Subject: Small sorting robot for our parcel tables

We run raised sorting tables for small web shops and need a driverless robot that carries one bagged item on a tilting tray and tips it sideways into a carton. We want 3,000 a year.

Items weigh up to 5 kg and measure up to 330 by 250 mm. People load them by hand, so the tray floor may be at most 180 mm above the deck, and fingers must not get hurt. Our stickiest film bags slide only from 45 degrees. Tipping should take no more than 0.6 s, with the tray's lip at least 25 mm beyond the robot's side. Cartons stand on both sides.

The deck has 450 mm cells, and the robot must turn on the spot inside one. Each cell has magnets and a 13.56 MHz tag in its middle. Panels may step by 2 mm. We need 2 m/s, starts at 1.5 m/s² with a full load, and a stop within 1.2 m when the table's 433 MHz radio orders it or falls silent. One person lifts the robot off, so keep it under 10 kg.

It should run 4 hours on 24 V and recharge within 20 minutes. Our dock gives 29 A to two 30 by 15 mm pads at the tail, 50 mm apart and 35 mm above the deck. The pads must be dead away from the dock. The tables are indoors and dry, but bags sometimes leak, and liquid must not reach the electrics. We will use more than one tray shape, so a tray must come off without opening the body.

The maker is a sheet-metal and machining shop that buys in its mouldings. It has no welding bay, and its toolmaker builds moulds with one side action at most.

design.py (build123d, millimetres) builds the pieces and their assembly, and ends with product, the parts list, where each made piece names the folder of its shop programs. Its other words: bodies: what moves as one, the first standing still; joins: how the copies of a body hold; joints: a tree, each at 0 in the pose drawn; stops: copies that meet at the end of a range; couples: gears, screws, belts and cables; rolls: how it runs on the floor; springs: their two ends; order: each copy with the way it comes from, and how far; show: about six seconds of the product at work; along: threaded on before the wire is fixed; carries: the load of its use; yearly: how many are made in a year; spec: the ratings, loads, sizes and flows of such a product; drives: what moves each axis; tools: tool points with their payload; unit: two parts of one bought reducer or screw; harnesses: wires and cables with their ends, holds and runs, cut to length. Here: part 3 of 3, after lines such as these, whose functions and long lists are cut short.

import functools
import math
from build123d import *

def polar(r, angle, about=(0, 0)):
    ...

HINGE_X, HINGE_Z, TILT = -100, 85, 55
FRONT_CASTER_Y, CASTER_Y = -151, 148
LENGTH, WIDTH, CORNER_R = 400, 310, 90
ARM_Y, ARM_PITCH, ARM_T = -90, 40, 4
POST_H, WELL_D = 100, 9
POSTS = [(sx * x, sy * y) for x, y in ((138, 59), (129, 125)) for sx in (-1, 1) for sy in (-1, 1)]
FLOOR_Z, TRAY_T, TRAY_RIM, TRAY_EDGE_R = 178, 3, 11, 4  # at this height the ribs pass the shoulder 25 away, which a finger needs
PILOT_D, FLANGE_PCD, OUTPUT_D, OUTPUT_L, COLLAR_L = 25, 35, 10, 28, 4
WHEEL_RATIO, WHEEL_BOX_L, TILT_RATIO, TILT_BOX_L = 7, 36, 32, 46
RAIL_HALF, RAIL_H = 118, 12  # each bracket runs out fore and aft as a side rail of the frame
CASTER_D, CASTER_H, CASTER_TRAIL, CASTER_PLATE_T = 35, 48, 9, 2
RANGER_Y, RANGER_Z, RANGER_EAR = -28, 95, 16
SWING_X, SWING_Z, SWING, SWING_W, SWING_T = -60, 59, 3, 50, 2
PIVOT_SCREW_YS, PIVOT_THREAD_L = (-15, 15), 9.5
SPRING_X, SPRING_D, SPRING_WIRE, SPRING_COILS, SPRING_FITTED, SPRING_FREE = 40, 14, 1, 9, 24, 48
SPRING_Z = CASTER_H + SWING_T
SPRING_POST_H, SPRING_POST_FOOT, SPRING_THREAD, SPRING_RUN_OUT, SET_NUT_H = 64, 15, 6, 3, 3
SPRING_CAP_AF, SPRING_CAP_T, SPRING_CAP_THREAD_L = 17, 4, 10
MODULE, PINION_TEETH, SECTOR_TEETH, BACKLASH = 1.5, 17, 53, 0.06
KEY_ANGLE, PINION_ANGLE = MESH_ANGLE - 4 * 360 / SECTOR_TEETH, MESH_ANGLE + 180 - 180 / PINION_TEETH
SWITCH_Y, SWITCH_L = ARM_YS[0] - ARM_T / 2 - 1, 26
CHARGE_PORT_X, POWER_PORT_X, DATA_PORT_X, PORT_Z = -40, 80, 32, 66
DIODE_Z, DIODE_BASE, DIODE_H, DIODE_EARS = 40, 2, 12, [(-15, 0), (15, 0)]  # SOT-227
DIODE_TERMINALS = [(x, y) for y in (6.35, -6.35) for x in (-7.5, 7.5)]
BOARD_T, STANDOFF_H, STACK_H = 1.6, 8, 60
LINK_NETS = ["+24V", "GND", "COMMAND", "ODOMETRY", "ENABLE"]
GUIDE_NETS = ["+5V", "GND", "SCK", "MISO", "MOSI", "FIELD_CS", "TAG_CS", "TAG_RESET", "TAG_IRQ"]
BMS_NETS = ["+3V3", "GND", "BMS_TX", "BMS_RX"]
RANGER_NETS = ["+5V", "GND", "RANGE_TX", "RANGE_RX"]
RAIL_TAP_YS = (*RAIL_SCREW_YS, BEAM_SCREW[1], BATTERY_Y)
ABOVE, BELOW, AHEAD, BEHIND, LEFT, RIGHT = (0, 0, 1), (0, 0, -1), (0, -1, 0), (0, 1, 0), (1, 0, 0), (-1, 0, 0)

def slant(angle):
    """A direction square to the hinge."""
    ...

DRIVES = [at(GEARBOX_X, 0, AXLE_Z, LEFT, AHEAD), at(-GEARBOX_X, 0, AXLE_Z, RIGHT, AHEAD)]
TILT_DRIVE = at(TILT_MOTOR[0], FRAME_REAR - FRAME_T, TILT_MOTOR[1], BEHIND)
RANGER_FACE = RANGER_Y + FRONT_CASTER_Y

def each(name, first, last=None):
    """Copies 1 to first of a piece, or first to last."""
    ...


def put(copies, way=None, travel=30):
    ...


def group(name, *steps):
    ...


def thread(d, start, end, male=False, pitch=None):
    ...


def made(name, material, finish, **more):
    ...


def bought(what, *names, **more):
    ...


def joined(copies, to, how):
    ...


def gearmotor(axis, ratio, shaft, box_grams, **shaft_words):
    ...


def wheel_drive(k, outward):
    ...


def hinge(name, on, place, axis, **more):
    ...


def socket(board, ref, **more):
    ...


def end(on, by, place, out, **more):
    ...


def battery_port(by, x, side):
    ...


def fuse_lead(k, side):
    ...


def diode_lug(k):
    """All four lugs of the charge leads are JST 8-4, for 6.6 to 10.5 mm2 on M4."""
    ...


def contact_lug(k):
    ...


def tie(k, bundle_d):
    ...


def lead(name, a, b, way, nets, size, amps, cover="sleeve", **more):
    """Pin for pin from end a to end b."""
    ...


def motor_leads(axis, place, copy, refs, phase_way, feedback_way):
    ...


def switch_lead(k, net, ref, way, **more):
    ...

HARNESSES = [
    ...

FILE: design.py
    {"name": "Dock", "after": "Tie mount-2", "ends": {"contact": contact_lug(0), "anode": diode_lug(0)},
     "runs": [{"via": ["contact", 0, (-25, 180, 60), (-29, 180, 71), (-38, 178, 79), (-53, 170, 82), (-68, 161, 79), (-78, 156, 71), "anode"], "dressed": True}], "wires": [["DOCK", "contact.1", "anode.1", "10 mm2 silicone red", 29]]},
    {"name": "Charge plus", "after": "Tie mount-2", "ends": {"cathode": diode_lug(1), "fuse": fuse_lead(1, -1)},
     "runs": [["cathode", 130, (-88, 135, 78), (-107, 112, 86), (-126, 85, 68), "fuse"]], "wires": [["BLOCKED", "cathode.1", "fuse.1", "10 mm2 silicone red", 29]]},
    {"name": "Charge", "after": "Tie mount-2", "ends": {"battery": battery_port("SB50", CHARGE_PORT_X, 1), "contact": contact_lug(1), "fuse": fuse_lead(1, 1)},
     "holds": {"t": {"tie": "Shell post-6", "at": (*polar(7, -90, POSTS[5]), 84), "along": BELOW, "after": "Shell post-6"}},
     "runs": [["battery", 150, (-58, 174, 102), (-92, 150, 111), (-119, 123, 105), "t", 52, "fuse"],
              {"via": ["battery", 0, (-41, 187, 90), (4, 186, 90), (17, 182, 85), (24, 180, 74), (25, 180, 60), "contact"], "dressed": True}],
     "wires": [["CHARGE", "battery.2", "fuse.1", "10 mm2 silicone red", 29], ["CHARGE_RETURN", "battery.1", "contact.1", "10 mm2 silicone black", 29]]},
    *motor_leads("Right", DRIVES[1] * Pos(0, 0, -WHEEL_BOX_L), "Wheel {}-2", ("J2", "J3"), [55, (-16, -50, 57)], [65, (-4, -47, 54)]),
    *motor_leads("Left", DRIVES[0] * Pos(0, 0, -WHEEL_BOX_L), "Wheel {}-1", ("J4", "J5"), [55, (36, -49, 57)], [60, (20, -48, 54)]),
    *motor_leads("Tilt", TILT_DRIVE * Pos(0, 0, -TILT_BOX_L), "Tilt {}-1", ("J6", "J7"), [95, (-26, -138, 62), (-24, -102, 62)], [100, (-16, -148, 60), (-16, -122, 56)]),
    lead("Link", *[socket(*place, keyed="pin for pin, so it works either way round") for place in (("Driver", "J8"), ("Main", "J1"))],
         [105, (68, -60, 85), (72, -68, 108)], ["+24V_LOGIC>+24V", *LINK_NETS[1:]], "AWG26", 0.3),
    lead("Guidance", socket("Guidance", "J1"), socket("Main", "J2"), [125, (50, -40, 80), (52, -60, 110)], GUIDE_NETS, "AWG28", 0.2),
    lead("Battery data", battery_port("JST PH 4", DATA_PORT_X, -1), socket("Main", "J3", keyed="too short for the other four-pin socket"), [120, (36, -20, 98), (38, -64, 108)], BMS_NETS, "AWG28", 0.01, "twisted"),
    lead("Range sensor", end("Range sensor-1", "JST PH 4", (0, RANGER_FACE, RANGER_Z - 2), BEHIND, row=LEFT), socket("Main", "J6", keyed="too short for the other four-pin socket"),
         [85, (20, -158, 98), (42, -142, 108)], RANGER_NETS, "AWG28", 0.07, "twisted"),
    switch_lead(0, "LEVEL", "J4", [85, (-30, -151, 104), (8, -138, 109)]),
    switch_lead(1, "TIPPED", "J5", [65, (-100, -151, 115), (-84, -138, 112), "t", 115, (-20, -134, 115), (22, -133, 114)], holds={"t": tie(1, 2.6)}),
]

YELLOW, BLACK = "#f2c311 plastic", "black plastic"
SHEET, BAR = "aluminium 5052-H32", "aluminium 6061-T6"
CASTER = "swivel castor, 35 mm polyurethane wheel, plate with holes 30 x 30"
SIDES = {1: "left", 2: "right"}

product = {
    "name": "Tabletop tilt-tray sorting robot",
    "yearly": 3000,
    "pieces": {
        **made("Tray", "ABS", YELLOW),
        **made("Upper shell", "PC-ABS", YELLOW),
        **made("Lower shell", "PC-ABS", BLACK),
        **made("Front window", "PC", "#17120f plastic"),  # smoked deep red; it passes the red lamp and the infrared of the range sensor
        **made("Sensor window", "PC", "clear"),
        **made("Chassis", SHEET, "aluminium"),
        **made("Drive bracket", BAR, "aluminium", threads=[thread(4, (0, y, 0), (0, y, RAIL_H)) for y in RAIL_TAP_YS]),
        **made("Wheel hub", "aluminium A380", "black paint"),
        **made("Tyre", "TPU", "#2b2b2d plastic"),
        **made("Hub cap", BAR, "aluminium"),
        **made("Caster bridge", SHEET, "aluminium"),
        **made("Caster arm", "mild steel S235", "zinc steel"),
        **made("Pivot block", BAR, "aluminium"),
        **made("Spring post", "free-cutting steel 11SMnPb30", "zinc steel", threads=[thread(SPRING_THREAD, (0, 0, SPRING_POST_H), (0, 0, SPRING_POST_FOOT + SPRING_RUN_OUT), True)]),
        **made("Spring cap", BAR, "aluminium", threads=[thread(SPRING_THREAD, (0, 0, SPRING_CAP_T), (0, 0, SPRING_CAP_T - SPRING_CAP_THREAD_L))]),
        **made("Caster spring", "stainless steel 304", "stainless steel"),
        **made("Caster buffer", "rubber NBR", "black rubber"),
        **made("Front cheek", SHEET, "aluminium"),
        **made("Rear cheek", SHEET, "aluminium"),
        **made("Bearing housing", BAR, "aluminium"),
        **made("Hinge shaft", "steel C45", "blackened steel"),
        **made("Shaft spacer", "steel C45", "blackened steel"),
        **made("Pinion", "steel C45", "blackened steel"),
        **made("Sector", "steel C45", "blackened steel"),
        **made("Arm hub", BAR, "aluminium"),
        **made("Tray arm", "mild steel S235", "zinc steel"),
        **made("Front tray arm", "mild steel S235", "zinc steel"),
        **made("Carrier", SHEET, "#f2c311 paint"),
        **made("Saddle", BAR, "aluminium"),
        **made("Gutter", "ABS", BLACK),
        **made("Stop rod", BAR, "aluminium"),
        **made("Stop sleeve", "rubber NBR", "black rubber"),
        **made("Gear cover", "ABS", BLACK),
        **made("Battery strap", SHEET, "aluminium"),
        **made("Battery bed", "foam", "black foam"),
        **made("Thermal pad", "silicone", "grey rubber"),  # ceramic-filled gap pad, 5 W/mK
        **made("Contact block", "PA6-GF30 V0", BLACK),
        **made("Charging contact", "copper", "silver"),
        **made("Driver board", "FR4", "green plastic"),
        **made("Main board", "FR4", "green plastic"),
        **made("Guidance board", "FR4", "green plastic"),
        **gearmotor("Wheel", WHEEL_RATIO, "Wheel shaft", 200, threads=[thread(4, (0, 0, OUTPUT_L), (0, 0, OUTPUT_L - 10))]),
        **gearmotor("Tilt", TILT_RATIO, "Tilt output shaft", 260),
        **bought(CASTER, "Caster plate", "Caster fork", finish="zinc steel", material="steel", grams=30),
        **bought(CASTER, "Caster wheel", finish=BLACK, material="TPU", grams=15),
        **bought("lithium titanate battery pack 24 V 6 Ah, 10S4P 18650, with BMS protection and thermistor", "Battery", finish="#2a5db0 plastic", material="PVC", grams=1500),
        **bought("motor driver chip DRV8432, 7 A, 12 A peak, HSSOP-36", "Bridge chip", finish=BLACK, material="epoxy", grams=2),
        **bought("blade fuse holder with leads and 15 A 32 V fuse", "Main fuse", finish=BLACK, material="PA6", grams=14),
        **bought("blade fuse holder with leads and 40 A 32 V fuse", "Charge fuse", finish=BLACK, material="PA6", grams=14),
        **bought("Schottky diode module 2 x 60 A 45 V, SOT-227", "Charge diode", finish=BLACK, material="epoxy", grams=30, threads=[thread(4, (x, y, DIODE_H), (x, y, DIODE_H - 8)) for x, y in DIODE_TERMINALS]),
        **bought("snap-in rocker switch 16 A 24 V DC, cut-out 13 x 19.8", "Main switch", finish=BLACK, material="PA6", grams=5),
        **bought("infrared time-of-flight range sensor 5 V 0.35 W, UART", "Range sensor", finish=BLACK, material="ABS", grams=5),
        **bought("inductive proximity switch M8 x 1, NPN, 10-30 V, range 2 mm, with lead", "Tilt switch", finish="chrome", material="brass", grams=8, threads=[thread(8, (0, 0, 0.5), (0, 0, SWITCH_L - 4), True, 1)]),
        **bought("helical antenna 433 MHz, sleeved, to solder in", "Radio antenna", finish=BLACK, material="copper", grams=1),
        **bought("waisted rubber buffer 18 x 24 with M4 stud", "Tray rest", finish="black rubber", material="rubber", grams=8, threads=[thread(4, (0, 0, 0), (0, 0, -6), True)]),
        **bought("hexagon spacer M4 x 100, female-female, aluminium", "Shell post", finish="aluminium", material="aluminium", grams=11, threads=[thread(4, (0, 0, 0), (0, 0, 12)), thread(4, (0, 0, POST_H), (0, 0, POST_H - 12))]),
        **bought("hexagon spacer M3 x 60, male-female, brass", "Board spacer", finish="brass", material="brass", grams=13, threads=[thread(3, (0, 0, 0), (0, 0, -6), True), thread(3, (0, 0, STACK_H), (0, 0, STACK_H - 8))]),
        **bought("self-adhesive cable tie mount 13 x 13", "Tie mount", finish="white plastic", material="PA6", grams=0.4),

        **bought("shoulder screw ISO 7379 6 x 50, M5", "Pivot bolt", finish="blackened steel", material="steel", grams=16, threads=[thread(5, (0, 0, -SWING_W), (0, 0, -SWING_W - PIVOT_THREAD_L), True)]),
        **bought("parallel key DIN 6885 A 3 x 3 x 16", "Output key", finish="steel", material="steel"),
        **bought("parallel key DIN 6885 B 5 x 5 x 14", "Sector key", finish="steel", material="steel"),
        **bought("parallel key DIN 6885 A 5 x 5 x 32", "Arm key", finish="steel", material="steel"),
        **bought("circlip DIN 471 10 x 1", "Pinion circlip", finish="blackened steel", material="spring steel", flexible=True),
        **bought("hardened thick washer DIN 6340 6.4 x 17 x 3", "Shaft washer", finish="blackened steel", material="steel"),
        **bought("BEARING 6902", "Bearing inner ring", "Bearing outer ring"),
        **bought("CLINCH M3", "Chassis nut M3", "Housing nut", "Cover nut", "Sensor nut"),
        **bought("CLINCH M4", "Chassis nut M4", "Caster nut", "Lug nut"),
        **bought("CLINCH M5", "Frame nut", "Carrier nut"),
        **bought("STANDOFF M3x8", "Board standoff"),
        **bought("STUD M4x15", "Contact stud"),
        **bought("INSERT M4x6", "Rest insert"),
        **bought("ISO2338 4x10", "Bracket dowel", "Arm dowel"),
        **bought("ISO4032 M4", "Contact nut", finish="brass"),
        **bought("ISO4035 M6", "Setting nut"),
        **bought("ISO4035 M8x1", "Switch nut"),  # the fine-pitch nuts that come with the switch
        **bought("ISO7040 M5", "Pivot nut"),
        # Every screw goes in with medium thread locker, or with a nylon patch where it holds plastic
        **bought("ISO4762 M3x10", "Housing screw"),
        **bought("ISO4762 M4x16", "Wheel gearbox screw"),
        **bought("ISO4762 M4x45", "Carrier screw"),
        **bought("ISO7380 M3x6", "Guidance screw", "Board screw", "Sensor screw", finish="stainless steel"),
        **bought("ISO7380 M3x8", "Cover screw", "Holder screw", "Block screw"),
        **bought("ISO7380 M4x8", "Bridge screw", "Caster screw", "Lower shell screw", "Post screw", "Upper shell screw", "Terminal screw", finish="blackened steel"),
        **bought("ISO7380 M4x10", "Suspension screw", "Tilt gearbox screw", "Stop rod screw", "Diode screw"),
        **bought("ISO7380 M4x12", "Arm screw", "Saddle screw", "Bracket screw", "Strap screw", "Beam screw"),
        **bought("ISO7380 M4x20", "Lug screw"),
        **bought("ISO7380 M5x8", "Frame screw"),
        **bought("ISO7380 M6x12", "Shaft screw"),
        **bought("TAPPING 2.9x13", "Gutter screw"),
        **bought("TAPPING 3.5x13", "Tail screw"),
        **bought("ISO10642 M4x12", "Wheel screw"),
        **bought("ISO10642 M5x20", "Tray screw", finish="blackened steel"),
    },
    "bodies": {
        "base": ["Chassis-1"],
        **{f"{side} wheel": [f"{piece}-{k}" for piece in ("Wheel shaft", "Output key", "Wheel hub", "Tyre", "Hub cap", "Wheel screw")] for k, side in SIDES.items()},
        **{f"{side} rotor": [f"Wheel rotor-{k}"] for k, side in SIDES.items()},
        "tilt": ["Hinge shaft-1", "Arm key-1", "Arm hub-1", "Sector key-1", "Sector-1", "Front tray arm-1", "Tray arm-1", "Saddle-1", "Carrier-1", "Tray-1", *each("Arm dowel", 4), *each("Arm screw", 8),
                 *each("Bearing inner ring", 2), *each("Shaft spacer", 2), *each("Shaft washer", 2), *each("Shaft screw", 2),
                 *each("Carrier nut", 4), *each("Saddle screw", 4), *each("Carrier screw", 3), *each("Tray screw", 4), *each("Tail screw", 2)],
        "pinion": ["Tilt output shaft-1", "Output key-3", "Pinion-1", "Pinion circlip-1"],
        "tilt rotor": ["Tilt rotor-1"],
        "caster arm": ["Caster arm-1", "Caster plate-2", "Pivot bolt-1", "Pivot nut-1", *each("Caster nut", 5, 8), *each("Caster screw", 5, 8)],
        "front swivel": ["Caster fork-1"], "front caster": ["Caster wheel-1"],
        "rear swivel": ["Caster fork-2"], "rear caster": ["Caster wheel-2"],
    },
    "joins": [
        *joined(each("Chassis nut M3", 10) + each("Chassis nut M4", 10) + each("Board standoff", 6), "Chassis-1", "press"),
        *joined(["Frame nut-1", "Lug nut-1"] + each("Housing nut", 3), "Front cheek-1", "press"),
        *joined(["Frame nut-2", "Lug nut-2"] + each("Housing nut", 4, 6) + each("Cover nut", 2), "Rear cheek-1", "press"),
        *joined(each("Caster nut", 4) + each("Sensor nut", 2), "Caster bridge-1", "press"),
        *joined(each("Caster nut", 5, 8), "Caster arm-1", "press"),
        *joined(each("Carrier nut", 4), "Carrier-1", "press"),
        *joined(each("Rest insert", 4), "Upper shell-1", "press"),  # knurled, and melted in with a hot tip
        *joined(each("Bridge chip", 3), "Driver board-1", "solder"),
        *joined([*each("Bearing inner ring", 2), "Arm hub-1"], "Hinge shaft-1", "press"),
        *joined(each("Arm dowel", 4), "Arm hub-1", "press"),
        ["Front window-1", "Upper shell-1", "glue"], ["Radio antenna-1", "Main board-1", "solder"], ["Caster buffer-1", "Spring post-1", "press"],
        *[join for k in (1, 2) for join in ([f"Tyre-{k}", f"Wheel hub-{k}", "overmould"], [f"Bearing outer ring-{k}", f"Bearing housing-{k}", "press"], [f"Contact stud-{k}", f"Charging contact-{k}", "press"],
                                           *joined(each("Bracket dowel", 2 * k - 1, 2 * k), f"Drive bracket-{k}", "press"))],
        *joined(["Battery bed-1", "Thermal pad-1"], "Chassis-1", "glue"),  # both are self-adhesive
        ["Tie mount-1", "Battery strap-1", "glue"], ["Tie mount-2", "Front cheek-1", "glue"], ["Sensor window-1", "Lower shell-1", "glue"], ["Stop sleeve-1", "Stop rod-1", "press"],
        ["Pinion circlip-1", "Tilt output shaft-1", "snap"], ["Main switch-1", "Contact block-1", "snap"],
    ],
    "joints": [
        *[hinge(f"{side} {part}", "base", tuple(DRIVES[k - 1].position), LEFT) for part in ("wheel", "rotor") for k, side in SIDES.items()],
        hinge("tilt", "base", (HINGE_X, ARM_Y, HINGE_Z), AHEAD, range=[0, TILT]),
        hinge("pinion", "base", tuple(TILT_DRIVE.position), AHEAD),
        hinge("tilt rotor", "base", tuple(TILT_DRIVE.position), AHEAD),
        hinge("caster arm", "base", (SWING_X, CASTER_Y, SWING_Z), AHEAD, range=[0, SWING]),
        hinge("front swivel", "base", (0, FRONT_CASTER_Y, CASTER_H - 5), ABOVE),
        hinge("rear swivel", "caster arm", (0, CASTER_Y, CASTER_H - 5), ABOVE),
        hinge("front caster", "front swivel", (0, CASTER_TRAIL + FRONT_CASTER_Y, CASTER_D / 2), LEFT),
        hinge("rear caster", "rear swivel", (0, CASTER_TRAIL + CASTER_Y, CASTER_D / 2), LEFT),
    ],
    "stops": [
        {"joint": "tilt", "at": 0, "between": ["Tray-1", "Tray rest-3"]},
        {"joint": "tilt", "at": TILT, "between": ["Tray arm-1", "Stop sleeve-1"]},
        {"joint": "caster arm", "at": 0, "between": ["Caster arm-1", "Setting nut-2"]},
        {"joint": "caster arm", "at": SWING, "between": ["Caster arm-1", "Caster buffer-1"]},
    ],
    "couples": [
        *[{"follows": f"{side} rotor", "drive": f"{side} wheel", "ratio": WHEEL_RATIO, "between": [f"Wheel rotor-{k}", f"Wheel shaft-{k}"], "unit": True} for k, side in SIDES.items()],
        {"follows": "pinion", "drive": "tilt", "ratio": -SECTOR_TEETH / PINION_TEETH, "between": ["Pinion-1", "Sector-1"]},  # the teeth get 2 g of lithium PAO grease, NLGI 2, which the ABS cover bears
        {"follows": "tilt rotor", "drive": "pinion", "ratio": TILT_RATIO, "between": ["Tilt rotor-1", "Tilt output shaft-1"], "unit": True},
    ],
    "springs": [{"copy": "Caster spring-1", "from": ["caster arm", [SPRING_X, CASTER_Y, SPRING_Z]], "to": ["base", [SPRING_X, CASTER_Y, SPRING_Z + SPRING_FITTED]]}],
    "rolls": {"along": AHEAD, "wheels": [["left wheel", "Tyre-1"], ["right wheel", "Tyre-2"], ["front caster", "Caster wheel-1"], ["rear caster", "Caster wheel-2"]]},
    # 0.19 Nm at 3.5 A, and 0.3 Nm at the current limit of 5.5 A. Wheels: 7:1 at 90%, 2.2 m/s. Tray: 32:1 and 53:17 at 70%.
    # Laden, a wheel needs 0.6 Nm for 1.5 m/s2, and the tray 5.8 Nm at rest and 10.1 Nm for a stroke in 0.5 s, which puts 270 N on the pinion, 12 from the gearbox's face.
    # The tray closes on its rests, and its saddle and arms come nearer to the shell than a finger; only a slow return and the controller's current limit guard these places.
    "drives": [
        *[{"joint": f"{side} wheel", "by": [f"Wheel motor-{k}", f"Wheel rotor-{k}"], "rated": 1.2, "peak": 1.8, "speed": 2570} for k, side in SIDES.items()],
        {"joint": "tilt", "by": ["Tilt motor-1", "Tilt rotor-1"], "rated": 13, "peak": 20, "speed": 180},
    ],
    "tools": [{"on": "Tray-1", "at": [0, 0, FLOOR_Z], "payload_kg": 5}],
    "carries": [{"on": ["Tray-1"], "newtons": 50}],
    "harnesses": HARNESSES,
    "order": [
        put("Chassis-1"),
        put(each("Chassis nut M3", 4) + each("Chassis nut M4", 6), ABOVE),
        put(each("Chassis nut M3", 5, 8) + each("Chassis nut M4", 7, 10) + each("Board standoff", 6), BELOW),
        put(each("Chassis nut M3", 9, 10), AHEAD, 10),
        *wheel_drive(1, LEFT),
        *wheel_drive(2, RIGHT),
        group("front caster", put("Caster bridge-1"), put(each("Caster nut", 4), ABOVE), put(each("Sensor nut", 2), BEHIND),
              put(["Caster plate-1", "Caster fork-1", "Caster wheel-1"], BELOW, 40), put(each("Caster screw", 4), BELOW, 60), put("Range sensor-1", AHEAD), put(each("Sensor screw", 2), AHEAD)),
        put("@front caster", ABOVE, 50), put(each("Bridge screw", 4), ABOVE),
        group("pivot", put("Pivot block-1"), put("Charge diode-1", RIGHT), put(each("Diode screw", 2), RIGHT)),
        put("@pivot", ABOVE), put("Spring post-1", ABOVE), put(each("Suspension screw", 3), BELOW), put("Setting nut-1", ABOVE, 50), put("Setting nut-2", ABOVE, 50),
        group("rear caster", put("Caster arm-1"), put(each("Caster nut", 5, 8), ABOVE), put(["Caster plate-2", "Caster fork-2", "Caster wheel-2"], BELOW), put(each("Caster screw", 5, 8), BELOW, 60)),
        put("@rear caster", ABOVE, 80), put("Pivot bolt-1", AHEAD, 66), put("Pivot nut-1", BEHIND),
        put("Caster buffer-1", ABOVE, 40), put("Caster spring-1", ABOVE, 40), put("Spring cap-1", ABOVE), put("Setting nut-3", ABOVE),
        put("Guidance board-1", BELOW), put(each("Guidance screw", 4), BELOW),
        put(["Thermal pad-1", "Battery bed-1", "Main fuse-1", "Charge fuse-1"], ABOVE, 60), put(each("Holder screw", 4), ABOVE),
        group("driver", put("Driver board-1"), put(each("Bridge chip", 3), BELOW)),
        put("@driver", ABOVE, 40), put(each("Board screw", 2), ABOVE), put(each("Board spacer", 4), ABOVE),
        group("main", put("Main board-1"), put("Radio antenna-1", ABOVE)),
        put("@main", ABOVE), put(each("Board screw", 3, 6), ABOVE),
        group("hub", put("Arm hub-1"), put(each("Arm dowel", 2), AHEAD), put(each("Arm dowel", 3, 4), BEHIND)),
        group("rocker", put("Hinge shaft-1"), put("Arm key-1", slant(KEY_ANGLE)), put("@hub", AHEAD, 60),
              put("Front tray arm-1", AHEAD), put(each("Arm screw", 4), AHEAD), put("Tray arm-1", BEHIND, 50), put(each("Arm screw", 5, 8), BEHIND, 50)),
        group("stop", put("Stop rod-1"), put("Stop sleeve-1", AHEAD, 75)),
        *[group(f"bearing {k}", put(f"Bearing housing-{k}"), put([f"Bearing outer ring-{k}", f"Bearing inner ring-{k}"], way)) for k, way in ((1, BEHIND), (2, AHEAD))],
        group("front cheek", put("Front cheek-1"), put(["Frame nut-1", "Lug nut-1"], ABOVE), put(each("Housing nut", 3), AHEAD), put("@bearing 1", BEHIND), put(each("Housing screw", 3), BEHIND),
              put(each("Tilt switch", 2), AHEAD), put(each("Switch nut", 2), AHEAD), put(each("Switch nut", 3, 4), BEHIND)),
        group("tilt unit", put("Rear cheek-1"), put(["Frame nut-2", "Lug nut-2"], ABOVE), put(each("Housing nut", 4, 6), BEHIND), put(each("Cover nut", 2), AHEAD),
              put("@bearing 2", AHEAD), put(each("Housing screw", 4, 6), AHEAD), put("Gutter-1", AHEAD, 40), put(each("Gutter screw", 2), BEHIND),
              put("@stop", AHEAD, 70), put("Stop rod screw-2", BEHIND), put("@rocker", AHEAD, 90), put("Shaft spacer-1", AHEAD),
              put("@front cheek", AHEAD, 60), put("Shaft washer-1", AHEAD), put("Shaft screw-1", AHEAD), put("Stop rod screw-1", AHEAD),
              put(["Tilt gearbox-1", "Tilt output shaft-1", "Tilt motor-1", "Tilt rotor-1", "Tilt encoder-1"], AHEAD, 120), put(each("Tilt gearbox screw", 4), BEHIND, 40),
              put("Output key-3", slant(PINION_ANGLE), 8), put("Pinion-1", BEHIND), put("Pinion circlip-1", BEHIND),
              put("Shaft spacer-2", BEHIND), put("Sector key-1", slant(KEY_ANGLE), 8), put("Sector-1", BEHIND), put("Shaft washer-2", BEHIND), put("Shaft screw-2", BEHIND),
              put("Gear cover-1", BEHIND), put(each("Cover screw", 2), BEHIND, 40)),
        put("@tilt unit", ABOVE, 110), put(each("Frame screw", 2) + each("Lug screw", 2), BELOW), put("Beam screw-1", ABOVE),
        put("Battery-1", ABOVE, 100), put("Battery strap-1", ABOVE, 100), put(each("Strap screw", 2), ABOVE, 100),
        put("Tie mount-1", ABOVE), put("Tie mount-2", AHEAD), put(each("Terminal screw", 2), RIGHT, 15),
        # The block is wired while it is held behind the tail; the outer contact nuts go on after the lugs
        *[group(f"contact {k}", put(f"Charging contact-{k}"), put(f"Contact stud-{k}", BEHIND)) for k in (1, 2)],
        group("contact block", put("Contact block-1"), put("@contact 1", BEHIND), put("@contact 2", BEHIND), put(each("Contact nut", 2), AHEAD), put(each("Contact nut", 3, 4), AHEAD), put("Main switch-1", BEHIND)),
        put("@contact block", BEHIND), put(each("Block screw", 2), BEHIND),
        put(each("Shell post", 8), ABOVE, 110), put(each("Post screw", 8), BELOW),
        group("lower shell", put("Lower shell-1"), put("Sensor window-1", ABOVE, 80)),
        put("@lower shell", BELOW, 90), put(each("Lower shell screw", 6), BELOW),
        group("upper shell", put("Upper shell-1"), put(each("Rest insert", 4), ABOVE), put(each("Tray rest", 4), ABOVE),
              {"put": ["Front window-1"], "path": [[0, 20, 0], [0, 0, -70]]}),
        put("@upper shell", ABOVE, 110), put(each("Upper shell screw", 8), ABOVE),
        group("tray", put("Carrier-1"), put(each("Carrier nut", 4), BELOW), put("Saddle-1", BELOW), put(each("Saddle screw", 4), ABOVE),
              put("Tray-1", ABOVE), put(each("Tray screw", 4), ABOVE), put(each("Tail screw", 2), BELOW)),
        put("@tray", ABOVE), put(each("Carrier screw", 3), AHEAD, 90),
    ],
    "show": [{"move": {"roll": 500}, "seconds": 2}, {"move": {"tilt": TILT}, "seconds": 1}, {"move": {"tilt": 0}, "seconds": 2}, {"move": {"roll": 0}, "seconds": 2}],
    # 8 kg is an estimate.
    "spec": {"size": [WIDTH, LENGTH, None], "grams": 8000, "volts": 24, "run_hours": 4, "loads": [{"joint": "tilt", "newton_metres": 13}]},
}
